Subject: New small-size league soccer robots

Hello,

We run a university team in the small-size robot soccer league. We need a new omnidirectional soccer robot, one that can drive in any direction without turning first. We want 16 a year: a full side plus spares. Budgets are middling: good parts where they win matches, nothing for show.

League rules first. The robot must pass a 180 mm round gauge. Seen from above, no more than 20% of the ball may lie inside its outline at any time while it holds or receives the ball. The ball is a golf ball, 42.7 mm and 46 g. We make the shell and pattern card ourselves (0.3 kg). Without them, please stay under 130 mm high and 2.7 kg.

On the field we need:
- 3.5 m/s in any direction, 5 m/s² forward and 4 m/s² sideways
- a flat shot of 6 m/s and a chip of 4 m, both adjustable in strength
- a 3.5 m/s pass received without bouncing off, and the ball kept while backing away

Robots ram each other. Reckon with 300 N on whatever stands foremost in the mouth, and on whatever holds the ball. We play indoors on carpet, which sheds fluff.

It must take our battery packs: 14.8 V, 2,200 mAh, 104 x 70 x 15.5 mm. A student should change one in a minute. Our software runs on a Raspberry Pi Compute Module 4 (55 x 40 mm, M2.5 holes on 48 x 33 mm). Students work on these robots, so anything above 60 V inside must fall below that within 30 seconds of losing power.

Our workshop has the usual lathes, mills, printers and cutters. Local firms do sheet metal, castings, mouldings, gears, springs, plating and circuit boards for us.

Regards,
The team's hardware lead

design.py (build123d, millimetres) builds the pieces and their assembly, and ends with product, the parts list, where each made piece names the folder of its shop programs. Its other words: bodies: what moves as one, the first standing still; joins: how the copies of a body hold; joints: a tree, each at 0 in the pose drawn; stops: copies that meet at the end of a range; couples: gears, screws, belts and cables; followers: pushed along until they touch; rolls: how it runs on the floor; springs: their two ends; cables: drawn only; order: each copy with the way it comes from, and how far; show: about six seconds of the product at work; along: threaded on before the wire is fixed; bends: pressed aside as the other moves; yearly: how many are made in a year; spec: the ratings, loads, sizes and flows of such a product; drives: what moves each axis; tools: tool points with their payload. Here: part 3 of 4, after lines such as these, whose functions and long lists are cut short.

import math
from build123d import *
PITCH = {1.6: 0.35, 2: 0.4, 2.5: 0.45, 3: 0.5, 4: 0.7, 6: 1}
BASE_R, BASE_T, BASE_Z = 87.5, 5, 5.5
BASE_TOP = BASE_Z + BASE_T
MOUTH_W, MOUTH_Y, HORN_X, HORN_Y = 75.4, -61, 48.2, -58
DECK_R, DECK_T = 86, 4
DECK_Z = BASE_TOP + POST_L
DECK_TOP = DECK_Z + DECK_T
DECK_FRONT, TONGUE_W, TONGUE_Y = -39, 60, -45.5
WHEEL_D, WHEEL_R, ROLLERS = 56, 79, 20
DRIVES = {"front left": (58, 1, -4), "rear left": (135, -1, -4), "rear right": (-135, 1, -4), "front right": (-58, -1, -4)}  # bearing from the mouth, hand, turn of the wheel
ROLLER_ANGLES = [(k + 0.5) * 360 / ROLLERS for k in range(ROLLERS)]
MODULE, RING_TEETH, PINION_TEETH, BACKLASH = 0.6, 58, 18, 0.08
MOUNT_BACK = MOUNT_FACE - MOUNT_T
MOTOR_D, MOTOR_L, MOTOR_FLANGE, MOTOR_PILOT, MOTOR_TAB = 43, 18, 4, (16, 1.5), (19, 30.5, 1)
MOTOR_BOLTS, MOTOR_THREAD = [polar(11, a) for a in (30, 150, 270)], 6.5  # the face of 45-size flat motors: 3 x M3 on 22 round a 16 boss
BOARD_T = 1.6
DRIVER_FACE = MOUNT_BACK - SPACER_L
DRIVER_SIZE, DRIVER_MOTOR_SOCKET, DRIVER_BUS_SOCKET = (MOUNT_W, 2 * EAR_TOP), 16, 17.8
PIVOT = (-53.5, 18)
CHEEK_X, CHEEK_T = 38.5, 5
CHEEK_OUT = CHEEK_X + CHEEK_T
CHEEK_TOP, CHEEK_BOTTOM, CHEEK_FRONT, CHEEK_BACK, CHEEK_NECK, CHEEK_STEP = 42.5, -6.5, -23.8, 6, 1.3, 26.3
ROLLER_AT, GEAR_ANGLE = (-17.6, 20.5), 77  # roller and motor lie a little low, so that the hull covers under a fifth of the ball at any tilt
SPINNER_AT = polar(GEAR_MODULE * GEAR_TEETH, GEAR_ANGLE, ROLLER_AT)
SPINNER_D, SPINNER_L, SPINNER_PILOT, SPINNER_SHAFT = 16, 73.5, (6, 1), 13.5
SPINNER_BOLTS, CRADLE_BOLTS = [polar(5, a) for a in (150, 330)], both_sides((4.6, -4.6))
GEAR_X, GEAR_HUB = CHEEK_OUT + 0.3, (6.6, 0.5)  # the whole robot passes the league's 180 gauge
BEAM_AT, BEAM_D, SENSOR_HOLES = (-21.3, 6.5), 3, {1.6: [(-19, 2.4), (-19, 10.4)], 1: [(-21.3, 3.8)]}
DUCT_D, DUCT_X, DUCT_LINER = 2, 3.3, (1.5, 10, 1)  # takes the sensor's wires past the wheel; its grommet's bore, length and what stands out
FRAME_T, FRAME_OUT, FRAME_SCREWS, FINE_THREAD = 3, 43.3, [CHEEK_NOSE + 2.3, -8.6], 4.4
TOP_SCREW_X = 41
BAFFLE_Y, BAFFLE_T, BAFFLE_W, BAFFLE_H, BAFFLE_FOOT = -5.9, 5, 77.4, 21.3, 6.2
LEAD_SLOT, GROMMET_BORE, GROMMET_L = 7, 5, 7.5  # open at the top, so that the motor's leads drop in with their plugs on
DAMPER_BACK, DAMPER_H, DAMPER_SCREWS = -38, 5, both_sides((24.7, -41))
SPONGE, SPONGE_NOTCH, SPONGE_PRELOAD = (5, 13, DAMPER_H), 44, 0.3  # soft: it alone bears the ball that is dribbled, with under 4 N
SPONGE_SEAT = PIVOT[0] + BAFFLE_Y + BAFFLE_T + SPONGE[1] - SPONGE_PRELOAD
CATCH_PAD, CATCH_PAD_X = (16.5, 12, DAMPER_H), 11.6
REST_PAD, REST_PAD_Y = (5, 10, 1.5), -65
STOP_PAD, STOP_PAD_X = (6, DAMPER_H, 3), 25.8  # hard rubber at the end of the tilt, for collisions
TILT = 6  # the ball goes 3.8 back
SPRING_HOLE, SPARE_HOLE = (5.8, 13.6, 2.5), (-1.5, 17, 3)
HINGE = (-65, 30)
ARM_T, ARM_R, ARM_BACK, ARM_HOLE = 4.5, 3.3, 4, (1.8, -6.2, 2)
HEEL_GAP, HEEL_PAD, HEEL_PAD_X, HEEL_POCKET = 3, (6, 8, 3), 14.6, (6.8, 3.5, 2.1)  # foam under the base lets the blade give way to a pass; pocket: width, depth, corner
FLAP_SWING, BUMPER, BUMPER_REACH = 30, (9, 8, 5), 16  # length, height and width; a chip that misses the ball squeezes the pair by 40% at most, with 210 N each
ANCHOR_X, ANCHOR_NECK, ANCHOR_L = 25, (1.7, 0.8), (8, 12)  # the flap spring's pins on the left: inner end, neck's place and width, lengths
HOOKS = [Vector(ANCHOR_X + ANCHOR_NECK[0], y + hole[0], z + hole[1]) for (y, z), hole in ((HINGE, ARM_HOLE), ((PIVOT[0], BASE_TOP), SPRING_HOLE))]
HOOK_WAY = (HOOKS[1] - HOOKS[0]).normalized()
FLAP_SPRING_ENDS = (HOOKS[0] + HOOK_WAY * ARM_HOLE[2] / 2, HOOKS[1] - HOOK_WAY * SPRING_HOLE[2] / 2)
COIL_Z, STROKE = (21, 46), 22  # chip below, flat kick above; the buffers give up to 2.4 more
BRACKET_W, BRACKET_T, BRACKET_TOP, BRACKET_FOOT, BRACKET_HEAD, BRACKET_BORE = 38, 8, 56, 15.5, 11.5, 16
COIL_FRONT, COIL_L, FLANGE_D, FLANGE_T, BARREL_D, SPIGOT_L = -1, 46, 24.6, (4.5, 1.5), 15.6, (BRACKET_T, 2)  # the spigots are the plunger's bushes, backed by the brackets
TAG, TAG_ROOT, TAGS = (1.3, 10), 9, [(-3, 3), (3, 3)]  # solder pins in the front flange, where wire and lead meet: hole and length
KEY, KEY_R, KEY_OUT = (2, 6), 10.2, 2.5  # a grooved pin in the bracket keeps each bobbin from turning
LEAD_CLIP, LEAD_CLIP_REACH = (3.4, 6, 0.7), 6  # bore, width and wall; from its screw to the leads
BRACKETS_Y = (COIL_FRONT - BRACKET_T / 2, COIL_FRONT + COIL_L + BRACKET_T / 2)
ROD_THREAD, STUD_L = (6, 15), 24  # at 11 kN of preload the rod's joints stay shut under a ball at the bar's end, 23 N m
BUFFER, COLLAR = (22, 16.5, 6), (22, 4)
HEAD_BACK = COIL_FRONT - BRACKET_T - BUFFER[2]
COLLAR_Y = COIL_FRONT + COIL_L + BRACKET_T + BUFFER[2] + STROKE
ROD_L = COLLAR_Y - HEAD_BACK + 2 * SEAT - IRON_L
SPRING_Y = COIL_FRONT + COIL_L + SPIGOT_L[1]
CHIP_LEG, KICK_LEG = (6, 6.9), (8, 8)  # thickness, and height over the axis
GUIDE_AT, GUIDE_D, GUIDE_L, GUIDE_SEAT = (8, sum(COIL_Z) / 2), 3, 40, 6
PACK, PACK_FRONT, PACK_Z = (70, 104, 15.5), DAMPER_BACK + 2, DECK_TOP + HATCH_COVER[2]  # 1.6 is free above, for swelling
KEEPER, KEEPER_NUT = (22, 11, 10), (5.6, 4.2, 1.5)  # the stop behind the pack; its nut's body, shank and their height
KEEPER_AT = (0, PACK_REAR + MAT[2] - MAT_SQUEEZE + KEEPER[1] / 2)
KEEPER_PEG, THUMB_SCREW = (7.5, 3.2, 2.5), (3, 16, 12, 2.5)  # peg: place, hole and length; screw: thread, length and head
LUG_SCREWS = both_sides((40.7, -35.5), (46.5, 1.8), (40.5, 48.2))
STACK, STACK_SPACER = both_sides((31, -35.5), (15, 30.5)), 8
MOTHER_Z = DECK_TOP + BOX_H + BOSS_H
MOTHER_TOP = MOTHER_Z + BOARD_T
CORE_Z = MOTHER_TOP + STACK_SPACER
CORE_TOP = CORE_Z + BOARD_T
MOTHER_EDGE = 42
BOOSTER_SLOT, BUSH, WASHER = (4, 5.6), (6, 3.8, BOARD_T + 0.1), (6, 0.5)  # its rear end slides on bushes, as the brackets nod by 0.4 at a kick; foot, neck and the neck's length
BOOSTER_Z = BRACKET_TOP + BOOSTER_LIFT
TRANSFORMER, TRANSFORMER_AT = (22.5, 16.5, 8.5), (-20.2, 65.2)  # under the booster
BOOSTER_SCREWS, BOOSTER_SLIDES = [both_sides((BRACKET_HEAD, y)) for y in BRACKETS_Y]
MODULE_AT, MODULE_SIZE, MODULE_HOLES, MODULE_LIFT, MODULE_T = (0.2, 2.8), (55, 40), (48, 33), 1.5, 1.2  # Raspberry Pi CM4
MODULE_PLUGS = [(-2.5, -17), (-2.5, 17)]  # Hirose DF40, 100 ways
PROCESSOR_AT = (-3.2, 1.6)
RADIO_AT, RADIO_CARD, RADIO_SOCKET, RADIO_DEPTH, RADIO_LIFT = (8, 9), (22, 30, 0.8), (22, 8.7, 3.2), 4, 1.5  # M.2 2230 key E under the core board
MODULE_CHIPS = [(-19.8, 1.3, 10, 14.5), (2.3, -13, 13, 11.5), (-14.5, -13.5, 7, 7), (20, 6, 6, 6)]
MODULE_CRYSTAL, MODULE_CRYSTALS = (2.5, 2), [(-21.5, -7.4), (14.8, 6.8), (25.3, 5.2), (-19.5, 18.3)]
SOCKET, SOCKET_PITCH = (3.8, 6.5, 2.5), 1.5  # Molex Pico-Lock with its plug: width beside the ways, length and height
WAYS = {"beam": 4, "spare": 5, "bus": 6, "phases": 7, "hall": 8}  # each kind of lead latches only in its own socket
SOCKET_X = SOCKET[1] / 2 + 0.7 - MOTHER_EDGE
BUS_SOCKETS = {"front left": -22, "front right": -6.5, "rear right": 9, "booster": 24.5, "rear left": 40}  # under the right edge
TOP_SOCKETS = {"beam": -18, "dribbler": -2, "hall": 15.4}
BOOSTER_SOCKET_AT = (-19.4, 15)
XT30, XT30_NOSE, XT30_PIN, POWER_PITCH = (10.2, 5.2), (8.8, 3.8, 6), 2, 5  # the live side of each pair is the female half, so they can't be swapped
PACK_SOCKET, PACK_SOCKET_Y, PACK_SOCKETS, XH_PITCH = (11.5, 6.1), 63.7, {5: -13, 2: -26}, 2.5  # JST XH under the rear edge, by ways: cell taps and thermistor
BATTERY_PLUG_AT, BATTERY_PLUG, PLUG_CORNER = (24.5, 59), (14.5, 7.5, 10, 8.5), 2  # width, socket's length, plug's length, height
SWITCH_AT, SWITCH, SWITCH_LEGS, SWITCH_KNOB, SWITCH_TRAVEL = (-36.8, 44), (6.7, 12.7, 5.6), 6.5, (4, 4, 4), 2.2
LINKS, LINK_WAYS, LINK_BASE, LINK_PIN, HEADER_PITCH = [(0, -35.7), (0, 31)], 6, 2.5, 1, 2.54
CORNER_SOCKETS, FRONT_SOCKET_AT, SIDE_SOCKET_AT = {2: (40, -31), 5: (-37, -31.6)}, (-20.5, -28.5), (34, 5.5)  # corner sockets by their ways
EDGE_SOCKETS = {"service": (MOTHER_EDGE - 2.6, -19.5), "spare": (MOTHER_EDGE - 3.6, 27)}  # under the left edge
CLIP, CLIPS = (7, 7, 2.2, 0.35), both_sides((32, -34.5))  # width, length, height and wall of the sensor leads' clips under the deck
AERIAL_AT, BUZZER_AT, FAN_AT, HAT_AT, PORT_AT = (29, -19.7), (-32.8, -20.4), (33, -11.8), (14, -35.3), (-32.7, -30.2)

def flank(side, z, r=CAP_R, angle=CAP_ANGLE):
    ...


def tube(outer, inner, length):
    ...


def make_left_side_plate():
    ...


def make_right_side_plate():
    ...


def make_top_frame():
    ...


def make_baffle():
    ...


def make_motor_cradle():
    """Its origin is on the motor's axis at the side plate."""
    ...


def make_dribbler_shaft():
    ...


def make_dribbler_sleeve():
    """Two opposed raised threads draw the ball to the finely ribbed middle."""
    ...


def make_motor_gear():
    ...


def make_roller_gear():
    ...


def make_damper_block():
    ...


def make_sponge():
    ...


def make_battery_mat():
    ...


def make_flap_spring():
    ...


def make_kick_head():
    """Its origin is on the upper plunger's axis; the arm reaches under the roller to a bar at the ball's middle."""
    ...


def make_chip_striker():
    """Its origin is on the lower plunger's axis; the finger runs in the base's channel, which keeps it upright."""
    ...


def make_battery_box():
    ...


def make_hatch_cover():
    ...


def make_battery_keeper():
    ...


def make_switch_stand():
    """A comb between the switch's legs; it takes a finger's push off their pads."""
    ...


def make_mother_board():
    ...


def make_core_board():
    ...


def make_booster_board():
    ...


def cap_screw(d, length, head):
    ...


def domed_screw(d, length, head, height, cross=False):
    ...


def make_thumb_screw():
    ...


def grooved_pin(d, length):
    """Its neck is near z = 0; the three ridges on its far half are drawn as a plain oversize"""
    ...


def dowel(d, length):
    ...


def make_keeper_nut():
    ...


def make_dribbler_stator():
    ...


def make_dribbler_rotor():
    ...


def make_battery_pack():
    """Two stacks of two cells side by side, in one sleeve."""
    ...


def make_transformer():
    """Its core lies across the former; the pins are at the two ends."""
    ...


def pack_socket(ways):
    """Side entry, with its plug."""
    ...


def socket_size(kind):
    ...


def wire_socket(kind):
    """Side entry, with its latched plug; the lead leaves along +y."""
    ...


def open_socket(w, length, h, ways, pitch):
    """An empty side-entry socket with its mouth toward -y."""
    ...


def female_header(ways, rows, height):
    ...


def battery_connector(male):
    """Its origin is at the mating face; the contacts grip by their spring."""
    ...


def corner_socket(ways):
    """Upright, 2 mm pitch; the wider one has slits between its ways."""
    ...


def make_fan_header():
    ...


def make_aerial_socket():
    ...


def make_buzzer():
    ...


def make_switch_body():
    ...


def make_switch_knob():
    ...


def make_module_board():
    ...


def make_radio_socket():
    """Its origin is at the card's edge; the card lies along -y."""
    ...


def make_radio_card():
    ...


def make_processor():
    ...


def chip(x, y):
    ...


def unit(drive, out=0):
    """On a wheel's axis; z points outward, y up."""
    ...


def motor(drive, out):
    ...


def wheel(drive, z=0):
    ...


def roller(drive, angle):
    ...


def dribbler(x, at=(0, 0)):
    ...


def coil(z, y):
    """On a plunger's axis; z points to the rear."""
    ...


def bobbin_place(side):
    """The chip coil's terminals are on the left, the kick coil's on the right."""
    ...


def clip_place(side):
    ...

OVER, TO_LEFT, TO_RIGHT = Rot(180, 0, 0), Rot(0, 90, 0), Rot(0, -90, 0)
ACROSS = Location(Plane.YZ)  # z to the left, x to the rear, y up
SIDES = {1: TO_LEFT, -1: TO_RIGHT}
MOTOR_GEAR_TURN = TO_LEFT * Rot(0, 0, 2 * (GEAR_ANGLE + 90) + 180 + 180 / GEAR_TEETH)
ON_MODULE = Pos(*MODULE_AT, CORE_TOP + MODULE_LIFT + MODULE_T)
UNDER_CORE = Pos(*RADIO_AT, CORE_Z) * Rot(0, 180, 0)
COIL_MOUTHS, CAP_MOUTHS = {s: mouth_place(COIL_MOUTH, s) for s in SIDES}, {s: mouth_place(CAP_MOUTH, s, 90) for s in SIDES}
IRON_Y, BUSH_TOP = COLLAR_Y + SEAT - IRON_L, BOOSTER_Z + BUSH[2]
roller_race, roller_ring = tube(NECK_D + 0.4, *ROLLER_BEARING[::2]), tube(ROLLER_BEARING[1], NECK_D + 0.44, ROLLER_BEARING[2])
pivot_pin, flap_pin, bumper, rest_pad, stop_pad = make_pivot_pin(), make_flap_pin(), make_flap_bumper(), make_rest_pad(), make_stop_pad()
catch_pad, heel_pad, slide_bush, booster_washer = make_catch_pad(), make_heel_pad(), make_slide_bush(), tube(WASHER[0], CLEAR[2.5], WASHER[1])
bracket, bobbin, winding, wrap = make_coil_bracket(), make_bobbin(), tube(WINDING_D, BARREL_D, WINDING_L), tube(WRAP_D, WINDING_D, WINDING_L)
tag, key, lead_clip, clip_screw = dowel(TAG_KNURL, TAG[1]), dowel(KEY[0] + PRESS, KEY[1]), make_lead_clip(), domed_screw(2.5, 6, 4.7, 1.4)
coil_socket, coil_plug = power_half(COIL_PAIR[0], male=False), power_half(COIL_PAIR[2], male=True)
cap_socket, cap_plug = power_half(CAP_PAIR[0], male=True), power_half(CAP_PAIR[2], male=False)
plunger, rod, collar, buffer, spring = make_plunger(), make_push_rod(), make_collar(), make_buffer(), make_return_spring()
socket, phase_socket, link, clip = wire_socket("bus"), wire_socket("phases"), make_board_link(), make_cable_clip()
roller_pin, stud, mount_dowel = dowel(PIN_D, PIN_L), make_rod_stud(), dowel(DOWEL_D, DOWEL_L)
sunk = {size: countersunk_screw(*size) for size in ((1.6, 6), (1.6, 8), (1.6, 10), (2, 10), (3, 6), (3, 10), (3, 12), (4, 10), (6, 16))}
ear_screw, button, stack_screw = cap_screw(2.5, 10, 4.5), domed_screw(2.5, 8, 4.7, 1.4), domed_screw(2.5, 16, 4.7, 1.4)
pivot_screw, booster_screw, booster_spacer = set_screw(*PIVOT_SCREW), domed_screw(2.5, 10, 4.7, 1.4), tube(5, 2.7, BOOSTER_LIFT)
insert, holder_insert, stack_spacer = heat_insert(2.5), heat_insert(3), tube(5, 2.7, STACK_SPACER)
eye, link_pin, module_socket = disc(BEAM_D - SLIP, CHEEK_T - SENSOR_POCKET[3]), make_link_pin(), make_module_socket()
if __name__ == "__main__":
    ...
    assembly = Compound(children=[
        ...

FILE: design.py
        Pos(ANCHOR_X, HOOKS[0].Y, HOOKS[0].Z) * TO_LEFT * grooved_pin(ARM_HOLE[2], ANCHOR_L[0]),  # Arm anchor-1
        Pos(ANCHOR_X, HOOKS[1].Y, HOOKS[1].Z) * TO_LEFT * grooved_pin(SPRING_HOLE[2], ANCHOR_L[1]),  # Foot anchor-1
        Location(Plane(FLAP_SPRING_ENDS[0], z_dir=HOOK_WAY)) * make_flap_spring(),  # Flap spring-1
        dribbler(CHEEK_X) * make_left_side_plate(),  # Left side plate-1
        dribbler(-CHEEK_X) * make_right_side_plate(),  # Right side plate-1
        dribbler(0, (0, CHEEK_TOP)) * make_top_frame(),  # Top frame-1
        *[dribbler(s * TOP_SCREW_X, (y, CHEEK_TOP + FRAME_T)) * sunk[1.6, 6] for s in SIDES for y in FRAME_SCREWS],  # Frame screw
        dribbler(0, (BAFFLE_Y, CHEEK_TOP)) * make_baffle(),  # Baffle-1
        *[dribbler(s * TOP_SCREW_X, (BAFFLE_Y + BAFFLE_T / 2, CHEEK_TOP + BAFFLE_FOOT)) * sunk[1.6, 10] for s in SIDES],  # Baffle screw
        dribbler(CHEEK_X, SPINNER_AT) * ACROSS * make_dribbler_stator(),  # Dribbler motor stator-1
        dribbler(CHEEK_X, SPINNER_AT) * MOTOR_GEAR_TURN * make_dribbler_rotor(),  # Dribbler motor rotor-1
        dribbler(-CHEEK_X, SPINNER_AT) * ACROSS * make_motor_cradle(),  # Motor cradle-1
        dribbler(-CHEEK_OUT, SPINNER_AT) * TO_LEFT * tube(LEAD_SLOT, GROMMET_BORE, GROMMET_L),  # Lead grommet-1
        *[dribbler(s * CHEEK_OUT, SPINNER_AT) * Pos(0, *p) * SIDES[s] * sunk[1.6, 8] for s, bolts in zip(SIDES, (SPINNER_BOLTS, CRADLE_BOLTS)) for p in bolts],  # Dribbler screw
        dribbler(GEAR_X, SPINNER_AT) * MOTOR_GEAR_TURN * make_motor_gear(),  # Motor gear-1
        dribbler(GEAR_X, ROLLER_AT) * TO_LEFT * make_roller_gear(),  # Roller gear-1
        dribbler(0, ROLLER_AT) * TO_LEFT * make_dribbler_shaft(),  # Dribbler shaft-1
        dribbler(0, ROLLER_AT) * TO_LEFT * make_dribbler_sleeve(),  # Dribbler sleeve-1
        *[dribbler(s * CHEEK_X, ROLLER_AT) * SIDES[s] * roller_race for s in SIDES],  # Dribbler bearing inner
        *[dribbler(s * CHEEK_X, ROLLER_AT) * SIDES[s] * roller_ring for s in SIDES],  # Dribbler bearing outer
        dribbler(CHEEK_X, BEAM_AT) * TO_LEFT * eye,  # Beam receiver-1
        dribbler(-CHEEK_X, BEAM_AT) * TO_RIGHT * eye,  # Beam emitter-1
        *[dribbler(s * (CHEEK_X + DUCT_X), (CHEEK_BACK + DUCT_LINER[2], BEAM_AT[1])) * Rot(90, 0, 0) * tube(DUCT_D, *DUCT_LINER[:2]) for s in SIDES],  # Sensor grommet
        *[Pos(s * (CHEEK_X + CHEEK_T / 2), REST_PAD_Y, BASE_TOP) * rest_pad for s in SIDES],  # Rest pad
        Pos(0, TONGUE_Y, DECK_TOP) * make_damper_block(),  # Damper block-1
        Pos(0, SPONGE_SEAT - SPONGE[1] / 2, DECK_TOP) * make_sponge(),  # Sponge-1
        *[Pos(s * CATCH_PAD_X, SPONGE_SEAT - CATCH_PAD[1] / 2, DECK_TOP) * catch_pad for s in SIDES],  # Catch pad
        *[Pos(s * STOP_PAD_X, TONGUE_Y, DECK_TOP + STOP_PAD[1] / 2) * Rot(90, 0, 0) * stop_pad for s in SIDES],  # Stop pad
        *[Pos(s * HEEL_PAD_X, MOUTH_Y - HEEL_GAP + HEEL_PAD[1] / 2, BASE_Z + HEEL_POCKET[1] - HEEL_PAD[2]) * heel_pad for s in SIDES],  # Heel pad
        *[Pos(0, y, BASE_TOP) * Rot(0, 0, 180 * k) * bracket for k, y in enumerate(BRACKETS_Y)],  # Coil bracket
        *[bobbin_place(s) * bobbin for s in SIDES],  # Bobbin
        *[coil(z, COIL_FRONT + FLANGE_T[0]) * winding for z in COIL_Z],  # Winding
        *[coil(z, COIL_FRONT + FLANGE_T[0]) * wrap for z in COIL_Z],  # Coil wrap
        *[bobbin_place(s) * Pos(TAG_ROOT, *p) * TO_LEFT * tag for s in SIDES for p in TAGS],  # Coil terminal
        *[bobbin_place(s) * Pos(-KEY_R, 0, KEY_OUT - KEY[1]) * key for s in SIDES],  # Bobbin key
        *[clip_place(s) * lead_clip for s in SIDES],  # Lead clip
        *[clip_place(s) * Pos(0, 0, 2 * LEAD_CLIP[2]) * clip_screw for s in SIDES],  # Clip screw
        *[coil(z, y) * buffer for y in (HEAD_BACK, COIL_FRONT + COIL_L + BRACKET_T) for z in COIL_Z],  # Buffer
        *[coil(z, IRON_Y) * plunger for z in COIL_Z],  # Plunger
        *[coil(z, IRON_Y - ROD_L) * rod for z in COIL_Z],  # Push rod
        *[coil(z, IRON_Y + STUD_L / 2) * stud for z in COIL_Z],  # Rod stud
        *[coil(z, COLLAR_Y) * collar for z in COIL_Z],  # Collar
        *[coil(z, COLLAR_Y + COLLAR[1]) * sunk[4, 10] for z in COIL_Z],  # Collar screw
        *[coil(z, SPRING_Y) * spring for z in COIL_Z],  # Return spring
        Pos(0, HEAD_BACK, COIL_Z[0]) * make_chip_striker(),  # Chip striker-1
        Pos(0, HEAD_BACK, COIL_Z[1]) * make_kick_head(),  # Kick head-1
        coil(COIL_Z[0], HEAD_BACK - CHIP_LEG[0]) * OVER * sunk[6, 16],  # Striker screw-1
        coil(COIL_Z[1], HEAD_BACK - KICK_LEG[0]) * OVER * cap_screw(6, 20, 10),  # Head screw-1
        Pos(GUIDE_AT[0], 0) * coil(GUIDE_AT[1], HEAD_BACK - GUIDE_SEAT) * dowel(GUIDE_D, GUIDE_L),  # Guide pin-1
        *[Pos(*p, BRACKET_TOP) * booster_spacer for p in BOOSTER_SCREWS],  # Booster spacer
        *[Pos(*p, BRACKET_TOP) * slide_bush for p in BOOSTER_SLIDES],  # Slide bush
        Pos(0, 0, BOOSTER_Z) * make_booster_board(),  # Booster board-1
        *[Pos(*p, BUSH_TOP) * booster_washer for p in BOOSTER_SLIDES],  # Booster washer
        *[Pos(*p, z) * booster_screw for places, z in ((BOOSTER_SCREWS, BOOSTER_Z + BOARD_T), (BOOSTER_SLIDES, BUSH_TOP + WASHER[1])) for p in places],  # Booster screw
        Pos(*BOOSTER_SOCKET_AT, BOOSTER_Z + BOARD_T) * socket,  # Booster socket-1
        *[place * coil_socket for place in COIL_MOUTHS.values()],  # Power socket
        *[place * OVER * coil_plug for place in COIL_MOUTHS.values()],  # Power plug
        *[place * cap_socket for place in CAP_MOUTHS.values()],  # Capacitor socket
        *[place * OVER * cap_plug for place in CAP_MOUTHS.values()],  # Capacitor plug
        Pos(*TRANSFORMER_AT, BOOSTER_Z) * OVER * make_transformer(),  # Transformer-1
        *[Pos(*p, DECK_Z) * Rot(0, 0, 180 * k) * clip for k, p in enumerate(CLIPS)],  # Cable clip
        Pos(0, 0, DECK_TOP) * make_battery_box(),  # Battery box-1
        *[Pos(*p, DECK_TOP) * OVER * insert for p in LUG_SCREWS],  # Lug insert
        *[Pos(*p, MOTHER_Z) * insert for p in STACK],  # Boss insert
        *[Pos(*p, DECK_Z) * OVER * button for p in LUG_SCREWS + DAMPER_SCREWS],  # Box screw
        Pos(0, KEEPER_AT[1] - KEEPER[1] / 2, DECK_TOP + KEEPER[2] / 2) * Rot(90, 0, 0) * make_battery_mat(),  # Battery mat-1
        Pos(0, PACK_FRONT + PACK[1] / 2, PACK_Z) * make_battery_pack(),  # Battery pack-1
        Pos(0, PACK_FRONT + PACK[1] / 2, DECK_TOP) * make_hatch_cover(),  # Hatch cover-1
        Pos(*KEEPER_AT, DECK_TOP) * make_battery_keeper(),  # Battery keeper-1
        Pos(*KEEPER_AT, DECK_Z) * make_keeper_nut(),  # Keeper nut-1
        Pos(*KEEPER_AT, DECK_TOP + KEEPER[2]) * make_thumb_screw(),  # Keeper screw-1
        Pos(0, 0, MOTHER_Z) * make_mother_board(),  # Mother board-1
        *[Pos(*p, MOTHER_TOP) * stack_spacer for p in STACK],  # Stack spacer
        *[Pos(*p, CORE_TOP) * stack_screw for p in STACK],  # Stack screw
        *[Pos(SOCKET_X, y, MOTHER_Z) * Rot(0, 0, 90) * Rot(0, 180, 0) * socket for y in BUS_SOCKETS.values()],  # Bus socket
        Pos(SOCKET_X, TOP_SOCKETS["dribbler"], MOTHER_TOP) * Rot(0, 0, 90) * phase_socket,  # Dribbler socket-1
        Pos(SOCKET_X, TOP_SOCKETS["hall"], MOTHER_TOP) * Rot(0, 0, 90) * wire_socket("hall"),  # Hall socket-1
        Pos(SOCKET_X, TOP_SOCKETS["beam"], MOTHER_TOP) * Rot(0, 0, 90) * wire_socket("beam"),  # Beam socket-1
        Pos(*BATTERY_PLUG_AT, MOTHER_TOP) * battery_connector(male=True),  # Battery socket-1
        Pos(*BATTERY_PLUG_AT, MOTHER_TOP) * battery_connector(male=False),  # Battery plug-1
        Pos(*SWITCH_AT, MOTHER_TOP) * make_switch_body(),  # Main switch-1
        Pos(*SWITCH_AT, MOTHER_TOP) * make_switch_stand(),  # Switch stand-1
        Pos(*SWITCH_AT, MOTHER_TOP) * Pos(0, -SWITCH_TRAVEL / 2, SWITCH_LEGS + SWITCH[2] - 2) * make_switch_knob(),  # Main switch knob-1
        *[Pos(*p, MOTHER_TOP) * link for p in LINKS],  # Board link
        *[Pos(x + (k - (LINK_WAYS - 1) / 2) * HEADER_PITCH, y, MOTHER_TOP) * link_pin for x, y in LINKS for k in range(LINK_WAYS)],  # Link pin
        Pos(*CORNER_SOCKETS[2], MOTHER_TOP) * Rot(0, 0, 45) * corner_socket(2),  # Corner socket-1
        Pos(*CORNER_SOCKETS[5], MOTHER_TOP) * Rot(0, 0, 45) * corner_socket(5),  # Lamp socket-1
        Pos(*EDGE_SOCKETS["service"], MOTHER_Z) * Rot(0, 0, -90) * OVER * open_socket(9, 4.3, 2.9, 7, 1),  # Service socket-1
        Pos(*EDGE_SOCKETS["spare"], MOTHER_Z) * Rot(0, 0, -90) * OVER * open_socket(*socket_size("spare"), WAYS["spare"], SOCKET_PITCH),  # Spare socket-1
        Pos(PACK_SOCKETS[5], PACK_SOCKET_Y, MOTHER_Z) * OVER * pack_socket(5),  # Balance socket-1
        Pos(PACK_SOCKETS[2], PACK_SOCKET_Y, MOTHER_Z) * OVER * pack_socket(2),  # Thermistor socket-1
        Pos(*FRONT_SOCKET_AT, MOTHER_TOP) * open_socket(15.5, 5, 4.3, 10, 1.25),  # Front socket-1
        Pos(*SIDE_SOCKET_AT, MOTHER_TOP) * Rot(0, 0, 90) * open_socket(10.8, 4.5, 3.5, 6, 1.25),  # Side socket-1
        Pos(0, 0, CORE_Z) * make_core_board(),  # Core board-1
        *[Pos(*MODULE_AT, CORE_TOP) * Pos(p) * module_socket for p in MODULE_PLUGS],  # Module socket
        Pos(*MODULE_AT, CORE_TOP) * make_module_board(),  # Compute module-1
        ON_MODULE * Pos(PROCESSOR_AT) * make_processor(),  # Module processor-1
        ON_MODULE * Pos(MODULE_CHIPS[0][:2]) * chip(*MODULE_CHIPS[0][2:]),  # Module memory-1
        ON_MODULE * Pos(MODULE_CHIPS[1][:2]) * chip(*MODULE_CHIPS[1][2:]),  # Module flash-1
        *[ON_MODULE * Pos(c[:2]) * chip(*MODULE_CHIPS[2][2:]) for c in MODULE_CHIPS[2:]],  # Module chip
        *[ON_MODULE * Pos(p) * chip(*MODULE_CRYSTAL) for p in MODULE_CRYSTALS],  # Module crystal
        UNDER_CORE * make_radio_socket(),  # Radio socket-1
        UNDER_CORE * Pos(0, 0, RADIO_LIFT) * make_radio_card(),  # Radio card-1
        UNDER_CORE * Pos(0, -RADIO_CARD[1]) * tube(5, 2, RADIO_LIFT),  # Radio standoff-1
        UNDER_CORE * Pos(0, -RADIO_CARD[1], RADIO_LIFT + RADIO_CARD[2]) * domed_screw(2, 2, 4.5, 0.8, cross=True),  # Radio screw-1
        Pos(*AERIAL_AT, CORE_TOP) * make_aerial_socket(),  # Aerial socket-1
        Pos(*BUZZER_AT, CORE_TOP) * make_buzzer(),  # Buzzer-1
        Pos(*FAN_AT, CORE_TOP) * make_fan_header(),  # Fan header-1
        Pos(*HAT_AT, CORE_TOP) * female_header(4, 2, 8),  # Card header-1
        Pos(*PORT_AT, CORE_TOP) * female_header(4, 1, 8.5),  # Serial header-1
    ])


def copies(piece, *numbers):
    return [f"{piece}-{n}" for n in numbers or (1,)]


def run(piece, count, first=1):
    return copies(piece, *range(first, first + count))


def share(piece, k, each):
    """The copies of the k-th drive, counted from 1."""
    return run(piece, each, (k - 1) * each + 1)


def point(place):
    return [round(v, 3) for v in place.position]


def axis(place, sign=1):
    return [round(sign * v, 5) for v in place.z_axis.direction]


def put(names, way, travel=30, **more):
    return {"put": names, "from": list(way), "travel": travel, **more}


def first(*names):
    return {"put": list(names)}


def group(name, *steps):
    return {"group": name, "steps": list(steps)}


def made(material, finish, **more):
    return {"material": material, "finish": finish, **more}


def bought(name, finish, material=None, grams=None, **more):
    return {"bought": name, "finish": finish, **({"material": material, "grams": grams} if material else {}), **more}


def threads(d, depth, places, male=False):
    return [{"male": male, "d": d, "pitch": PITCH[d], "from": [*p, 0], "to": [*p, -depth]} for p in places]


def pico_lock(kind):
    return bought(f"Molex Pico-Lock 1.5 socket with plug, {WAYS[kind]} ways, 3.5 A a way", BLACK, "PA6", 0.4)


def fine_screw(length, finish):
    return bought(f"countersunk socket screw M1.6x{length}, DIN 7991", finish, "steel", 0.02 * length, threads=threads(1.6, length, [(0, 0)], True))


X, Y, Z, BACK_X, BACK_Y, BELOW = (1, 0, 0), (0, 1, 0), (0, 0, 1), (-1, 0, 0), (0, -1, 0), (0, 0, -1)
NUMBERED = list(enumerate(DRIVES, 1))
MOUNTS = {d: f"Motor mount {'A' if DRIVES[d][1] > 0 else 'B'}-{(k + 1) // 2}" for k, d in NUMBERED}
PLATES, FEET = copies("Left side plate") + copies("Right side plate"), copies("Left pivot foot") + copies("Right pivot foot")
ALLOY, HARD_ALLOY, POM = "aluminium 6061-T6", "aluminium 7075-T6", "acetal (POM)"
CARBON = "phenolic laminate"
HARD_RUBBER = "rubber NBR"  # 90 Shore A
RUBBER = "rubber NBR"  # 70 Shore A
FIRM_FOAM = "foam"  # slow-rebound microcellular urethane, 0.5 MPa at a quarter's squeeze
SILVER, GREY, SLATE, BLACK = "#eef0f1 anodised aluminium", "#9b9da1 anodised aluminium", "#70747f anodised aluminium", "#1c1c1e plastic"
WHEEL_MOTOR = "flat brushless motor 43 x 18, 3 x M3 on 22, 14.8 V 50 W, 6500 rpm idle, 22 mN m per A"
DRIBBLER_MOTOR = "brushless motor 16 x 73.5 with Hall sensors and thermistor, 14.8 V 25 W, 12000 rpm idle, 1.7 A rated, 78 mN m and 6.6 A at stall"
CM4, MAIN_SWITCH = "Raspberry Pi Compute Module 4", "slide switch SS12D10, 30 V 2 A"
BALL_RACE, ROLLER_RACE = "ceramic ball bearing MR148, 8 x 14 x 3.5, open", "ball bearing MR105ZZ, 5 x 10 x 4"
SPRING_HEADER = "spring-loaded pin header 1x6, 2.54 mm pitch, 8.8 high free, 1.4 stroke, 3 A a pin"

MADE = {
    "Base plate": made(HARD_ALLOY, SILVER), "Deck": made(CARBON, "#262626 plastic"), "Post": made(ALLOY, SILVER),
    "Guard": made("alloy steel 42CrMo4", "#f2f4f5 nickel"), "Capacitor holder": made("PA12", BLACK),
    "Motor mount A": made(ALLOY, SILVER), "Motor mount B": made(ALLOY, SILVER), "Axle": made("stainless steel 303", "stainless steel"),
    "Axle washer": made("stainless steel 303", "stainless steel"),
    "Pinion": made("brass C360", "brass"), "Ring gear": made(POM, "white plastic"), "Board spacer": made(ALLOY, "aluminium"),
    "Driver board": made("FR4", "#0b5a28 plastic"), "Inner sleeve": made(ALLOY, "aluminium"), "Middle sleeve": made(ALLOY, "aluminium"),
    "Wheel body": made(HARD_ALLOY, SLATE), "Wheel cover": made(HARD_ALLOY, SLATE), "Roller": made(ALLOY, "#c9cacb anodised aluminium"),
    "Left pivot foot": made(ALLOY, GREY), "Right pivot foot": made(ALLOY, GREY), "Pivot pin": made("brass C360", "brass"), "Flap pin": made("brass C360", "brass"),
    "Chip flap": made(HARD_ALLOY, GREY), "Left side plate": made(HARD_ALLOY, GREY), "Right side plate": made(HARD_ALLOY, GREY),
    "Top frame": made(HARD_ALLOY, "#262626 anodised aluminium"), "Baffle": made(ALLOY, GREY), "Motor cradle": made(ALLOY, SILVER),
    "Motor gear": made("stainless steel 420", "stainless steel"), "Roller gear": made("stainless steel 420", "stainless steel"),
    "Dribbler shaft": made("stainless steel 303", "stainless steel"), "Dribbler sleeve": made("silicone", "#d2d3d8 rubber"),
    "Rest pad": made("foam", "black rubber"), "Sponge": made("foam", "black rubber"), "Battery mat": made("foam", "black rubber"), "Damper block": made(ALLOY, GREY),
    "Coil bracket": made(HARD_ALLOY, GREY), "Bobbin": made(POM, "white plastic"), "Buffer": made(HARD_RUBBER, "black rubber"), "Flap bumper": made(RUBBER, "#55565c rubber"),
    "Plunger": made("free-cutting steel 11SMnPb30", "nickel"), "Push rod": made(HARD_ALLOY, "aluminium"),
    "Collar": made(HARD_ALLOY, "aluminium"), "Return spring": made("spring steel", "steel"),
    "Chip striker": made(HARD_ALLOY, GREY), "Kick head": made(HARD_ALLOY, "#232325 anodised aluminium"),
    "Booster board": made("FR4", "#0b5a28 plastic"), "Battery box": made("PA12", "#66676a plastic"),
    "Mother board": made("FR4", "#161616 plastic"), "Core board": made("FR4", "#161616 plastic"),
    "Hatch cover": made("PET", BLACK), "Battery keeper": made("PA12", "#66676a plastic"), "Switch stand": made("PA12", BLACK),
    "Stop pad": made(HARD_RUBBER, "black rubber"), "Flap spring": made("spring steel", "steel"),
    "Catch pad": made(FIRM_FOAM, "black rubber"), "Heel pad": made(FIRM_FOAM, "black rubber"), "Slide bush": made("brass C360", "brass"),
}
BOUGHT = {
    "Base screw": bought("ISO10642 M3x12", "steel"), "Deck screw": bought("ISO10642 M3x12", "blackened steel"), "Motor screw": bought("ISO10642 M3x12", "steel"),
    "Foot screw": bought("ISO10642 M3x10", "steel"), "Guard screw": bought("ISO10642 M2x10", "blackened steel"), "Ear screw": bought("ISO4762 M2.5x10", "steel"),
    "Driver screw": bought("ISO7380 M2.5x8", "steel"), "Booster screw": bought("ISO7380 M2.5x10", "steel"), "Box screw": bought("ISO7380 M2.5x8", "blackened steel"),
    "Stack screw": bought("ISO7380 M2.5x16", "steel"), "Wheel screw": bought("ISO7045 M3x10", "chrome"), "Axle screw": bought("ISO7045 M4x8", "chrome"),
    "Collar screw": bought("ISO10642 M4x10", "steel"), "Holder screw": bought("ISO10642 M3x6", "steel"),
    "Head screw": bought("ISO4762 M6x20", "blackened steel"), "Striker screw": bought("ISO10642 M6x16", "steel"), "Rod stud": bought("ROD M6x24", "steel"),  # class 12.9, 10.9 and 10.9
    "Clip screw": bought("ISO7380 M2.5x6", "steel"), "Pivot screw": bought("ISO4026 M2.5x4", "steel"), "Ring screw": fine_screw(6, "steel"),
    "Frame screw": fine_screw(6, "blackened steel"), "Dribbler screw": fine_screw(8, "steel"), "Baffle screw": fine_screw(10, "steel"),
    "Holder insert": bought("INSERT M3x4", "brass"), "Lug insert": bought("INSERT M2.5x4", "brass"), "Boss insert": bought("INSERT M2.5x4", "brass"),
    "Mount dowel": bought("ISO2338 3x10", "steel"), "Bobbin key": bought("grooved pin 2 x 6, DIN 1473", "steel", "steel", 0.15), "Booster washer": bought("ISO7089 M2.5", "steel"),
    "Arm anchor": bought("grooved pin with neck 2 x 8, DIN 1469", "steel", "steel", 0.2), "Foot anchor": bought("grooved pin with neck 2.5 x 12, DIN 1469", "steel", "steel", 0.4),
    "Roller pin": bought("needle roller 2 x 6.3, DIN 5402, hardened", "steel", "bearing steel 100Cr6", 0.15),  # a fixed axle: the roller turns on it
    "Keeper screw": bought("knurled thumb screw M3 x 16, low, DIN 653", "stainless steel", "stainless steel 303", 3, threads=threads(*THUMB_SCREW[:2], [(0, 0)], True)),
    "Keeper nut": bought("knurled broaching nut M3 for laminates, KF2-M3", "steel", "steel", 0.3, threads=[{"male": False, "d": 3, "pitch": PITCH[3], "from": [0, 0, KEEPER_NUT[2]], "to": [0, 0, -KEEPER_NUT[2]]}]),
    "Guide pin": bought("ISO2338 3x40", "steel"), "Encoder magnet": bought("encoder magnet 6 x 2.5, neodymium N35SH, diametrically magnetised", "nickel", "neodymium", 0.53),
    "Stack spacer": bought("round spacer M2.5 x 8, bore 2.7, outside 5, nylon", BLACK, "PA6", 0.13),
    "Booster spacer": bought("round spacer M2.5 x 3, bore 2.7, outside 5, nylon", BLACK, "PA6", 0.05),
    "Sensor grommet": bought("silicone tube 1.5 x 2, cut 10 long as a grommet", "black rubber", "silicone", 0.02),
    "Lead grommet": bought("rubber tube 5 x 7, cut 7.5 long and slit as a grommet", "black rubber", "rubber NBR", 0.2),
    "Cable clip": bought("self-adhesive cable clip 7 x 7, coated aluminium", BLACK, "aluminium", 0.1),
    "Tyre": bought("square-section ring AS568-108, NBR 70 Shore A", "#383836 rubber", "rubber NBR", 0.2),
    "Wheel bearing inner": bought(BALL_RACE, "chrome", "ceramic", 0.6), "Wheel bearing outer": bought(BALL_RACE, "steel", "ceramic", 0.7),
    "Dribbler bearing inner": bought(ROLLER_RACE, "steel", "steel", 0.4), "Dribbler bearing outer": bought(ROLLER_RACE, "blackened steel", "steel", 0.9),
    "Wheel motor stator": bought(WHEEL_MOTOR, "#b4b5b7 aluminium", "steel", 55, threads=threads(3, MOTOR_THREAD, MOTOR_BOLTS)),
    "Wheel motor rotor": bought(WHEEL_MOTOR, "steel", "steel", 40),
    "Dribbler motor stator": bought(DRIBBLER_MOTOR, "#77787a steel", "steel", 70, threads=threads(1.6, FINE_THREAD, SPINNER_BOLTS)),
    "Dribbler motor rotor": bought(DRIBBLER_MOTOR, "chrome", "steel", 5),
    "Winding": bought("enamelled copper wire 0.6 mm, solenoid coil of 434 turns, 1.65 ohm", "copper", "copper", 68),  # wound in the shop in seven layers and varnished
    "Coil wrap": bought("polyester insulating tape 40 wide, five turns, 5 kV", "#d9b21c plastic", "PET", 1.2),
    "Coil terminal": bought("knurled press-in solder pin 1.4 x 10 for a 1.3 hole, tinned brass", "nickel", "brass", 0.1),  # its joint is sleeved
    "Lead clip": bought("P-clip 3.2, 6 wide, nylon", BLACK, "PA6", 0.15),
    "Capacitor": bought("photoflash electrolytic capacitor 2200 uF 250 V, 30 x 50, solder lugs", BLACK, "aluminium", 55),
    "Transformer": bought("flyback transformer for capacitor chargers, EFD15, 1:10, 10 uH 5 A", "#26231f plastic", "copper", 8),
    "Battery pack": bought("lithium polymer battery 4S 14.8 V 2200 mAh 25C with one 5-way balance lead and thermistor, 104 x 70 x 15.5", "#d5d7d9 plastic", "plastic", 236),
    "Beam emitter": bought("infrared LED 850 nm, 3 mm flat top, 1.5 V 20 mA 0.03 W", "#55565c plastic", "plastic", 0.1),
    "Beam receiver": bought("infrared phototransistor, 3 mm flat top, 3.3 V 1 mA 0.003 W", "#55565c plastic", "plastic", 0.1),
    "Driver socket": pico_lock("bus"), "Booster socket": pico_lock("bus"), "Bus socket": pico_lock("bus"),
    "Motor socket": pico_lock("phases"), "Dribbler socket": pico_lock("phases"), "Hall socket": pico_lock("hall"), "Beam socket": pico_lock("beam"),
    "Power socket": bought("XT30PW-F socket, side entry, 500 V 30 A", "#d9b21c plastic", "PA6", 1.2), "Power plug": bought("XT30U-M plug, 500 V 30 A", "#d9b21c plastic", "PA6", 0.8),
    "Capacitor socket": bought("XT30PW-M socket, side entry, 500 V 30 A", "#d9b21c plastic", "PA6", 1.2), "Capacitor plug": bought("XT30U-F plug, 500 V 30 A", "#d9b21c plastic", "PA6", 0.8),
    "Balance socket": bought("JST XH socket with plug, 5 ways, side entry", "#dfe1e8 plastic", "PA6", 0.9),
    "Thermistor socket": bought("JST XH socket with plug, 2 ways, side entry", "#dfe1e8 plastic", "PA6", 0.4),
    "Battery socket": bought("keyed battery socket, 2 poles, 30 A", "#e3bd80 plastic", "PA6", 2), "Battery plug": bought("keyed battery plug, 2 poles, 30 A", "#e3bd80 plastic", "PA6", 2),
    "Main switch": bought(MAIN_SWITCH, "#26231f steel", "steel", 1.5), "Main switch knob": bought(MAIN_SWITCH, "#77787a plastic", "plastic", 0.2),
    "Board link": bought(SPRING_HEADER, "#3a3a3c plastic", "PA6", 0.1), "Link pin": bought(SPRING_HEADER, "gold", "brass", 0.05),
    "Module socket": bought("Hirose DF40C socket, 100 ways, 1.5 high", BLACK, "PA6", 0.1),

    "Corner socket": bought("JST PH socket, 2 ways", "#dfe1e8 plastic", "PA6", 0.2), "Front socket": bought("JST GH socket, 10 ways", "#b9babd plastic", "PA6", 0.3),
    "Side socket": bought("JST GH socket, 6 ways", "#dfe1e8 plastic", "PA6", 0.2), "Lamp socket": bought("JST PH socket, 5 ways", "#c4c6cc plastic", "PA6", 0.4),
    "Service socket": bought("JST SH socket, 7 ways", "#dfe1e8 plastic", "PA6", 0.1), "Spare socket": bought("Molex Pico-Lock 1.5 socket, 5 ways", "#47484b plastic", "PA6", 0.2),
    "Compute module": bought(CM4, "#2c7a42 plastic", "FR4", 9), "Module processor": bought(CM4, "#dcdcde aluminium", "copper", 2),
    "Module memory": bought(CM4, "#0b0b0b plastic", "plastic", 0.3), "Module flash": bought(CM4, "#0b0b0b plastic", "plastic", 0.3), "Module chip": bought(CM4, "#47484b plastic", "plastic", 0.1),
    "Module crystal": bought(CM4, "#b9bab4 steel", "steel", 0.02),
    "Radio socket": bought("M.2 socket, key E, 3.2 high", BLACK, "PA6", 0.6), "Radio card": bought("Wi-Fi 6 card Intel AX200, M.2 2230, 3.3 V 2 W", "#2c7a42 plastic", "FR4", 2.6),
    "Radio standoff": bought("solder-on standoff M2 x 1.5", "steel", "brass", 0.2, threads=threads(2, -RADIO_LIFT, [(0, 0)])),
    "Radio screw": bought("wafer-head screw M2x2 for M.2 cards", "steel", "steel", 0.12, threads=threads(2, 2, [(0, 0)], True)),
    "Aerial socket": bought("SMA jack, upright, 50 ohm", "#d4b010 gold", "brass", 1.6), "Buzzer": bought("magnetic buzzer 6 mm, 3.3 V 30 mA", "#0e0e0e plastic", "plastic", 0.5),
    "Fan header": bought("KK 254 header, 4 ways", "#dfe1e8 plastic", "PA6", 0.4), "Card header": bought("pin socket 2x4, 2.54 mm pitch", "#2a2a2b plastic", "PA6", 0.6),
    "Serial header": bought("pin socket 1x4, 2.54 mm pitch", "#ccd1e6 plastic", "PA6", 0.3),
}

BODIES, JOINS, JOINTS, COUPLES, MOTORS, WHEEL_STEPS = {"frame": []}, [], [], [], [], []
for k, d in NUMBERED:
    one = lambda piece: f"{piece}-{k}"
    out, inward, rollers = axis(unit(d)), axis(unit(d), -1), range((k - 1) * ROLLERS + 1, k * ROLLERS + 1)
    races, rings, ring_screws = share("Wheel bearing inner", k, 2), share("Wheel bearing outer", k, 2), share("Ring screw", k, 4)
    BODIES[f"{d} wheel"] = [one("Wheel body"), one("Wheel cover"), one("Ring gear"), *rings, *ring_screws, *share("Wheel screw", k, 4), *copies("Roller pin", *rollers)]
    BODIES[f"{d} rotor"] = [one("Wheel motor rotor"), one("Pinion"), one("Encoder magnet")]
    JOINTS += [{"name": f"{d} wheel", "type": "hinge", "on": "frame", "moves": f"{d} wheel", "at": point(wheel(d)), "axis": out},
               {"name": f"{d} rotor", "type": "hinge", "on": "frame", "moves": f"{d} rotor", "at": point(motor(d, MOUNT_BACK)), "axis": out}]
    COUPLES.append({"follows": f"{d} rotor", "drive": f"{d} wheel", "ratio": RING_TEETH / PINION_TEETH, "between": [one("Pinion"), one("Ring gear")]})
    MOTORS.append({"joint": f"{d} wheel", "by": [one("Wheel motor stator"), one("Wheel motor rotor")], "rated": 0.21, "peak": 0.35, "speed": 11000})
    JOINS += [[one("Axle"), MOUNTS[d], "press"], [one("Pinion"), one("Wheel motor rotor"), "press"], [one("Encoder magnet"), one("Wheel motor rotor"), "glue"],
              [one("Mount dowel"), "Base plate-1", "press"], *[[r, one("Wheel body"), "press"] for r in rings],
              *[[one(s), one("Driver board"), "solder"] for s in ("Motor socket", "Driver socket")]]
    for n, angle in zip(rollers, ROLLER_ANGLES):
        place = roller(d, angle)
        BODIES[f"roller {n}"] = [f"Roller-{n}", f"Tyre-{n}"]
        JOINTS.append({"name": f"roller {n}", "type": "hinge", "on": f"{d} wheel", "moves": f"roller {n}", "at": point(place), "axis": axis(place)})
        WHEEL_STEPS.append(group(f"roller {n}", first(f"Roller-{n}"), put([f"Tyre-{n}"], axis(place), 6), put([f"Roller pin-{n}"], axis(place), 8)))
    WHEEL_STEPS += [
        group(f"{d} wheel", first(one("Wheel body")), put([races[0], rings[0]], inward, 12), put([one("Ring gear")], inward, 8), put(ring_screws, inward, 8),
              put([one("Middle sleeve")], out, 10), put([races[1], rings[1]], out, 8), *[put([f"@roller {n}"], out, 14) for n in rollers],
              put([one("Wheel cover")], out, 10), put(share("Wheel screw", k, 4), out, 14)),
        group(f"{d} motor", first(one("Wheel motor stator"), one("Wheel motor rotor")), put([one("Encoder magnet")], inward, 5)),
        group(f"{d} driver", first(one("Driver board")), put([one("Motor socket")], out, 5), put([one("Driver socket")], inward, 5)),
        group(f"{d} drive", first(MOUNTS[d]), put([one("Axle")], inward, 25), put([f"@{d} motor"], inward, 16), put(share("Motor screw", k, 3), out, 14),
              put([one("Pinion")], out, 8), put(share("Board spacer", k, 4), inward, 25), put(share("Ear screw", k, 4), out, 16), put([f"@{d} driver"], inward, 10),
              put(share("Driver screw", k, 4), inward, 10), put([one("Inner sleeve")], out, 16), put([f"@{d} wheel"], out, 20),
              put([one("Axle washer")], out, 6), put([one("Axle screw")], out, 12))]

ON_MOTHER = ["Dribbler socket-1", "Hall socket-1", "Beam socket-1", "Corner socket-1", "Lamp socket-1", "Front socket-1", "Side socket-1", "Battery socket-1"]
UNDER_MOTHER = [*run("Bus socket", 5), "Service socket-1", "Spare socket-1", "Balance socket-1", "Thermistor socket-1"]
UNDER_BOOSTER = [*run("Power socket", 2), *run("Capacitor socket", 2), "Transformer-1"]
ON_CORE = [*run("Module socket", 2), "Aerial socket-1", "Buzzer-1", "Fan header-1", "Card header-1", "Serial header-1"]
MODULE_PARTS = ["Compute module-1", "Module processor-1", "Module memory-1", "Module flash-1", *run("Module chip", 2), *run("Module crystal", 4)]
PLUNGER_PARTS = ("Plunger", "Push rod", "Rod stud", "Collar", "Collar screw")
BODIES |= {
    "dribbler": [*PLATES, "Top frame-1", "Baffle-1", "Dribbler motor stator-1", "Motor cradle-1", "Lead grommet-1", "Beam receiver-1", "Beam emitter-1",
                 *run("Frame screw", 4), *run("Baffle screw", 2), *run("Dribbler screw", 4), *run("Dribbler bearing outer", 2), *run("Sensor grommet", 2)],
    "dribbler roller": ["Dribbler shaft-1", "Dribbler sleeve-1", "Roller gear-1", *run("Dribbler bearing inner", 2)],
    "dribbler rotor": ["Dribbler motor rotor-1", "Motor gear-1"], "flap": ["Chip flap-1", "Arm anchor-1"], "knob": ["Main switch knob-1"],
    "chip plunger": [*[f"{p}-1" for p in PLUNGER_PARTS], "Chip striker-1", "Striker screw-1"],
    "kick plunger": [*[f"{p}-2" for p in PLUNGER_PARTS], "Kick head-1", "Head screw-1", "Guide pin-1"],
}
# Every screw and the push rods' studs are set with medium thread lock; only the keeper's screw is left dry
# The pack lies free in the box; the keeper's mat presses it against the lip
JOINS += [
    *[[f"Flap bumper-{k}", FEET[k - 1], "glue"] for k in (1, 2)], ["Hatch cover-1", "Deck-1", "glue"], ["Keeper nut-1", "Deck-1", "press"],
    ["Switch stand-1", "Mother board-1", "glue"], ["Switch stand-1", "Main switch-1", "glue"],
    *[[f"Flap pin-{k}", FEET[k - 1], "press"] for k in (1, 2)], ["Foot anchor-1", FEET[0], "press"], ["Arm anchor-1", "Chip flap-1", "press"],
    *[[f"Dribbler bearing outer-{k}", PLATES[k - 1], "press"] for k in (1, 2)], *[[r, "Dribbler shaft-1", "press"] for r in run("Dribbler bearing inner", 2)],
    ["Dribbler sleeve-1", "Dribbler shaft-1", "overmould"], ["Roller gear-1", "Dribbler shaft-1", "glue"], ["Motor gear-1", "Dribbler motor rotor-1", "glue"],
    ["Beam receiver-1", PLATES[0], "glue"], ["Beam emitter-1", PLATES[1], "glue"], ["Lead grommet-1", PLATES[1], "glue"],
    *[[grommet, plate, "glue"] for grommet, plate in zip(run("Sensor grommet", 2), PLATES)],
    ["Sponge-1", "Damper block-1", "glue"], ["Guide pin-1", "Kick head-1", "press"], ["Battery mat-1", "Battery keeper-1", "glue"],
    *[[p, "Base plate-1", "glue"] for p in run("Rest pad", 2) + run("Heel pad", 2)], *[[p, "Damper block-1", "glue"] for p in run("Stop pad", 2) + run("Catch pad", 2)],
    *[[p, "Deck-1", "glue"] for p in run("Cable clip", 2)],
    *[[f"Buffer-{k}", f"Coil bracket-{(k + 1) // 2}", "glue"] for k in (1, 2, 3, 4)], *[[f"Winding-{k}", f"Bobbin-{k}", "linked"] for k in (1, 2)],
    *[[f"Coil wrap-{k}", f"Winding-{k}", "linked"] for k in (1, 2)], *[[f"Coil terminal-{k}", f"Bobbin-{(k + 1) // 2}", "press"] for k in (1, 2, 3, 4)],
    *[[p, "Coil bracket-1", "press"] for p in run("Bobbin key", 2)], *[[f"{p} plug-{k}", f"{p} socket-{k}", "press"] for p in ("Power", "Capacitor") for k in (1, 2)],
    *[[f"Capacitor-{k}", f"Capacitor holder-{k}", "glue"] for k in (1, 2)], *[[f"Holder insert-{k}", f"Capacitor holder-{k}", "press"] for k in (1, 2)],
    *[[i, "Battery box-1", "press"] for i in run("Lug insert", 6) + run("Boss insert", 4)],
    *[[p, "Booster board-1", "solder"] for p in ["Booster socket-1", *UNDER_BOOSTER]],
    *[[p, "Mother board-1", "solder"] for p in [*ON_MOTHER, *run("Board link", 2), *UNDER_MOTHER, "Main switch-1"]], *[[p, "Core board-1", "solder"] for p in ON_CORE],
    *[["Compute module-1", p, "press"] for p in run("Module socket", 2)], ["Battery plug-1", "Battery socket-1", "press"],
    ["Radio socket-1", "Core board-1", "solder"], ["Radio standoff-1", "Core board-1", "solder"], ["Radio card-1", "Radio socket-1", "press"],
    ["Battery pack-1", "Hatch cover-1", "rests"],
]
JOINTS += [
    {"name": "tilt", "type": "hinge", "on": "frame", "moves": "dribbler", "at": [0, *PIVOT], "axis": BACK_X, "range": [0, TILT], "holds_by": "load"},
    {"name": "dribble", "type": "hinge", "on": "dribbler", "moves": "dribbler roller", "at": point(dribbler(0, ROLLER_AT)), "axis": X},
    {"name": "dribbler rotor", "type": "hinge", "on": "dribbler", "moves": "dribbler rotor", "at": point(dribbler(CHEEK_X, SPINNER_AT)), "axis": X},
    {"name": "chip", "type": "slide", "on": "frame", "moves": "chip plunger", "at": [0, COIL_FRONT + COIL_L / 2, COIL_Z[0]], "axis": BACK_Y, "range": [0, STROKE]},
    {"name": "kick", "type": "slide", "on": "frame", "moves": "kick plunger", "at": [0, COIL_FRONT + COIL_L / 2, COIL_Z[1]], "axis": BACK_Y, "range": [0, STROKE]},
    {"name": "flap", "type": "hinge", "on": "frame", "moves": "flap", "at": [0, *HINGE], "axis": BACK_X, "range": [0, FLAP_SWING]},
    {"name": "switch", "type": "slide", "on": "frame", "moves": "knob", "at": [*SWITCH_AT, MOTHER_TOP + SWITCH_LEGS + SWITCH[2]], "axis": Y, "range": [0, SWITCH_TRAVEL],
     "holds_by": ["Main switch knob-1", "Main switch-1"]},
]
COUPLES.append({"follows": "dribbler rotor", "drive": "dribble", "ratio": -1, "between": ["Motor gear-1", "Roller gear-1"]})
MOTORS += [{"joint": "dribble", "by": ["Dribbler motor stator-1", "Dribbler motor rotor-1"], "rated": 0.02, "peak": 0.075, "speed": 72000},
           *[{"joint": joint, "by": [f"Winding-{k}", f"Plunger-{k}"], "rated": 100, "peak": 150, "speed": 7000} for k, joint in ((1, "chip"), (2, "kick"))]]

ORDER = [
    *WHEEL_STEPS,
    *[group(f"coil {k}", first(f"Bobbin-{k}"), put(share("Coil terminal", k, 2), (s, 0, 0), 6), *[{"put": [f"{p}-{k}"], "in_place": "wound"} for p in ("Winding", "Coil wrap")])
      for k, s in enumerate(SIDES, 1)],
    group("chip plunger", first("Push rod-1"), put(["Chip striker-1"], BACK_Y, 5), put(["Striker screw-1"], BACK_Y, 45), put(["Rod stud-1"], Y, 14), put(["Plunger-1"], Y, 14)),
    group("kick plunger", first("Kick head-1"), put(["Guide pin-1"], Y, 10), put(["Push rod-2"], Y, 40), put(["Head screw-1"], BACK_Y, 24), put(["Rod stud-2"], Y, 14), put(["Plunger-2"], Y, 14)),
    group("kicker", first("Coil bracket-1"), put(run("Bobbin key", 2), Y, 6), put(["@coil 1"], Y, 10), put(["@coil 2"], Y, 10), put(["Coil bracket-2"], Y, 8),
          *[put([f"{p}-{k}"], (s, 0, 0), 8) for k, s in enumerate(SIDES, 1) for p in ("Lead clip", "Clip screw")], put(run("Buffer", 2), BACK_Y, 12),
          put(run("Buffer", 2, 3), Y, 12), put(["@chip plunger"], BACK_Y, 105), put(["@kick plunger"], BACK_Y, 140),
          put(run("Return spring", 2), Y, 36), put(run("Collar", 2), Y, 5), put(run("Collar screw", 2), Y, 12)),
    group("dribbler roller", first("Dribbler shaft-1"), put(["Dribbler sleeve-1"], X, 85)),  # the sleeve is cast on the primed shaft, not slid on
    group("right cheek", first(PLATES[1]), put(["Dribbler bearing inner-2", "Dribbler bearing outer-2"], X, 6), put(["Beam emitter-1"], BACK_X, 6),
          put(["Motor cradle-1"], X, 6), put(run("Dribbler screw", 2, 3), BACK_X, 10), put(["Lead grommet-1"], BACK_X, 10)),
    group("dribbler", first(PLATES[0]), put(["Dribbler bearing inner-1", "Dribbler bearing outer-1"], BACK_X, 6), put(["Beam receiver-1"], X, 6),
          put(["Dribbler motor stator-1", "Dribbler motor rotor-1"], BACK_X, 16), put(run("Dribbler screw", 2), X, 10), put(["@dribbler roller"], BACK_X, 14),
          put(["@right cheek"], BACK_X, 10), put(["Roller gear-1"], X, 8), put(["Motor gear-1"], X, 10), put(["Top frame-1"], Z, 6), put(run("Frame screw", 4), Z, 8),
          put(["Baffle-1"], Z, 6), put(run("Baffle screw", 2), Z, 24), put(run("Sensor grommet", 2), Y, 11)),
    *[group(f"foot {k}", first(FEET[k - 1]), put([f"Flap pin-{k}"], (s, 0, 0), 11), put([f"Flap bumper-{k}"], Z, 10), *[put(["Foot anchor-1"], BACK_X, 6)] * (s > 0))
      for k, s in enumerate(SIDES, 1)],
    group("mouth", first("Chip flap-1"), put(["Arm anchor-1"], BACK_X, 6), put(["@foot 1"], X, 16), put(["@foot 2"], BACK_X, 16), put(["Flap spring-1"], BACK_X, 6),
          put(["@dribbler"], Z, 30), put(["Pivot pin-1"], X, 12), put(["Pivot pin-2"], BACK_X, 12), put(run("Pivot screw", 2), BELOW, 6)),
    *[group(f"capacitor {k}", first(f"Capacitor holder-{k}"), put([f"Holder insert-{k}"], BELOW, 6), put([f"Capacitor-{k}"], Z, 58)) for k in (1, 2)],
    group("booster", first("Booster board-1"), put(["Booster socket-1"], Z, 5), put(UNDER_BOOSTER, BELOW, 5)),
    group("box", first("Battery box-1"), put(run("Lug insert", 6), BELOW, 6), put(run("Boss insert", 4), Z, 6)),
    group("deck", first("Deck-1"), put(["Keeper nut-1", *run("Cable clip", 2)], BELOW, 5), put(["Hatch cover-1"], Z, 5), put(["Damper block-1"], Z, 8),
          put(["Sponge-1", *run("Catch pad", 2), *run("Stop pad", 2)], BACK_Y, 8), put(["@box"], Z, 25), put(run("Box screw", 8), BELOW, 10)),
    group("keeper", first("Battery keeper-1"), put(["Battery mat-1"], BACK_Y, 5)),
    group("mother board", first("Mother board-1"), put(ON_MOTHER, Z, 5), put(["Main switch-1", "Main switch knob-1"], Z, 5), put(["Switch stand-1"], BACK_X, 8),
          put(UNDER_MOTHER, BELOW, 5), *[put([f"Board link-{k}", *share("Link pin", k, LINK_WAYS)], Z, 5) for k in (1, 2)]),
    group("core board", first("Core board-1"), put(ON_CORE, Z, 5), put(["Radio socket-1", "Radio standoff-1"], BELOW, 5), put(["Radio card-1"], BACK_Y, 6),
          put(["Radio screw-1"], BELOW, 5), put(MODULE_PARTS, Z, 5)),
    first("Base plate-1"), put(run("Mount dowel", 4), Z, 8), put(run("Rest pad", 2), Z, 5), put(run("Heel pad", 2), BELOW, 5), put(["@kicker"], Z, 10), put(run("Base screw", 8, 15), BELOW, 14),
    put(["@mouth"], BACK_Y, 50), put(run("Foot screw", 8), BELOW, 12),
    *[put([f"@{d} drive"], Z, 70) for d in DRIVES], put(run("Base screw", 8, 7), BELOW, 14),
    put(run("Booster spacer", 2) + run("Slide bush", 2), Z, 8), put(["@booster"], Z, 20), put(run("Booster washer", 2), Z, 5), put(run("Booster screw", 4), Z, 12),
    *[{"put": [f"@capacitor {k}"], "path": [[0, 0, 3], point(flank(s, 0, 40))]} for k, s in enumerate(SIDES, 1)],
    *[{"put": [f"{p}-{k}"], "path": [[(XT30_NOSE[2] + 0.1) * v for v in axis(mouths[s])], [0, 0, 20]]}
      for p, mouths in (("Power plug", COIL_MOUTHS), ("Capacitor plug", CAP_MOUTHS)) for k, s in enumerate(SIDES, 1)],
    put(run("Holder screw", 2), BELOW, 8), put(run("Guard", 2), Z, 60), put(run("Guard screw", 4), BELOW, 12),
    put(run("Post", 6), Z, 60), put(run("Base screw", 6), BELOW, 14), put(["@deck"], Z, 25), put(run("Deck screw", 6) + run("Guard screw", 4, 5), Z, 14),
    put(["@mother board"], Z, 10), put(run("Stack spacer", 4), Z, 10), put(["@core board"], Z, 15), put(run("Stack screw", 4), Z, 18),
    put(["Battery pack-1"], Y, 100), {"put": ["@keeper"], "path": [[0, 0, 3], [0, 20, 0]]}, put(["Keeper screw-1"], Z, 18), put(["Battery plug-1"], Y, 12),
]

RIBBON, POWER_WIRE, BATTERY_WIRE, SENSOR_WIRE, PIGTAIL, TAP_RIBBON = 1.4, 1.6, 2.6, 0.6, 1.1, 1
PHASE_BUNDLE, HALL_BUNDLE = 3, 1.8  # the dribbler motor's three 1.4 wires and six 0.6 wires
LANE_Z, WINDOW_Z, RISER_X = DECK_Z - 1.1, DECK_Z + DECK_T / 2, -MOTHER_EDGE - 4.6  # under the deck, in its windows, beside the battery box
LOOP_Y = {"taps": 73.5, "power": 78}  # behind the pack, beside the keeper
LANES = {"front left": [(24, -20, LANE_Z), (-26, -20, LANE_Z), (-36, -20, WINDOW_Z), (RISER_X, -20, WINDOW_Z)],
         "front right": [(RISER_X, -13, WINDOW_Z)], "rear right": [(RISER_X, 20, WINDOW_Z)],
         "booster": [(BOOSTER_SOCKET_AT[0], 24.5, LANE_Z - 1), (-29, 24.5, WINDOW_Z), (RISER_X, 24.5, WINDOW_Z)],
         "rear left": [(17, 33.5, LANE_Z), (-26, 33.5, LANE_Z), (-35, 31, WINDOW_Z), (RISER_X, 28.5, WINDOW_Z)]}


def lead(d, colour, corners, carried=0):
    """Straight runs and bends of over three diameters; so many of its first corners ride on the dribbler."""
    points = [Vector(c) for c in corners]
    ways = [(b - a).normalized() for a, b in zip(points, points[1:])]
    through = [(0, points[0], ways[0])]
    for k, (before, after) in enumerate(zip(ways, ways[1:]), 1):
        reach = 3.1 * d * math.tan(math.radians(before.get_angle(after)) / 2)
        through += [(k, points[k] - before * reach, before), (k, points[k] + after * reach, after)]
    through.append((len(ways), points[-1], ways[-1]))
    return {"d": d, "finish": f"{colour} rubber",
            "through": [["dribbler" if k < carried else "frame", [round(v, 2) for v in at], [round(v, 3) for v in way]] for k, at, way in through]}


def twin_lead(corners, carried):
    """Two sensor wires side by side, the red one on top where they start."""
    points = [Vector(c) for c in corners]
    ways = [(b - a).normalized() for a, b in zip(points, points[1:])]
    beside = Vector(0, 0, 0.6 * SENSOR_WIRE)
    shifts = [beside]
    for before, after in zip(ways, ways[1:] + ways[-1:]):
        shifts.append(beside - before * (beside.dot(after) / (1 + before.dot(after))))
        beside = shifts[-1] - after * shifts[-1].dot(after)
    return [lead(SENSOR_WIRE, colour, [p + shift * pole for p, shift in zip(points, shifts)], carried) for pole, colour in POLES.items()]


def into_mother(y, z, x=RISER_X):
    return [(x, y, z), (SOCKET_X - SOCKET[1] / 2, y, z)]


def bus_lead(name):
    if name == "booster":
        start = [(BOOSTER_SOCKET_AT[0], BOOSTER_SOCKET_AT[1] + SOCKET[1] / 2, BOOSTER_Z + BOARD_T + SOCKET[2] / 2)]
    else:
        mouth = point(motor(name, DRIVER_FACE - BOARD_T - SOCKET[2] / 2) * Pos(0, DRIVER_BUS_SOCKET + SOCKET[1] / 2))
        start = [mouth, (*mouth[:2], LANES[name][0][2])]
    return lead(RIBBON, "black", [*start, *LANES[name], *into_mother(BUS_SOCKETS[name], MOTHER_Z - SOCKET[2] / 2)])


def motor_lead(name):
    """A short stiff bridge, 3.6 clear of the rotor."""
    tab, socket, mouth = MOUNT_BACK - MOTOR_FLANGE - MOTOR_TAB[2], DRIVER_FACE + SOCKET[2] / 2, DRIVER_MOTOR_SOCKET + SOCKET[1] / 2
    return lead(RIBBON, "black", [point(motor(name, out) * Pos(0, up)) for out, up in ((tab, mouth + 6), (socket, mouth + 6), (socket, mouth))])


def dribbler_lead(d, aside, x, socket):
    """Out through the grommet, and in a slack bow over the deck."""
    at = (SPINNER_AT[0] + aside, SPINNER_AT[1])
    return lead(d, "black", [on_dribbler(CHEEK_X - SPINNER_L, at), on_dribbler(x, at), (x, -30, 79), *into_mother(TOP_SOCKETS[socket], TOP_MOUTH, x - 1.5)], 2)
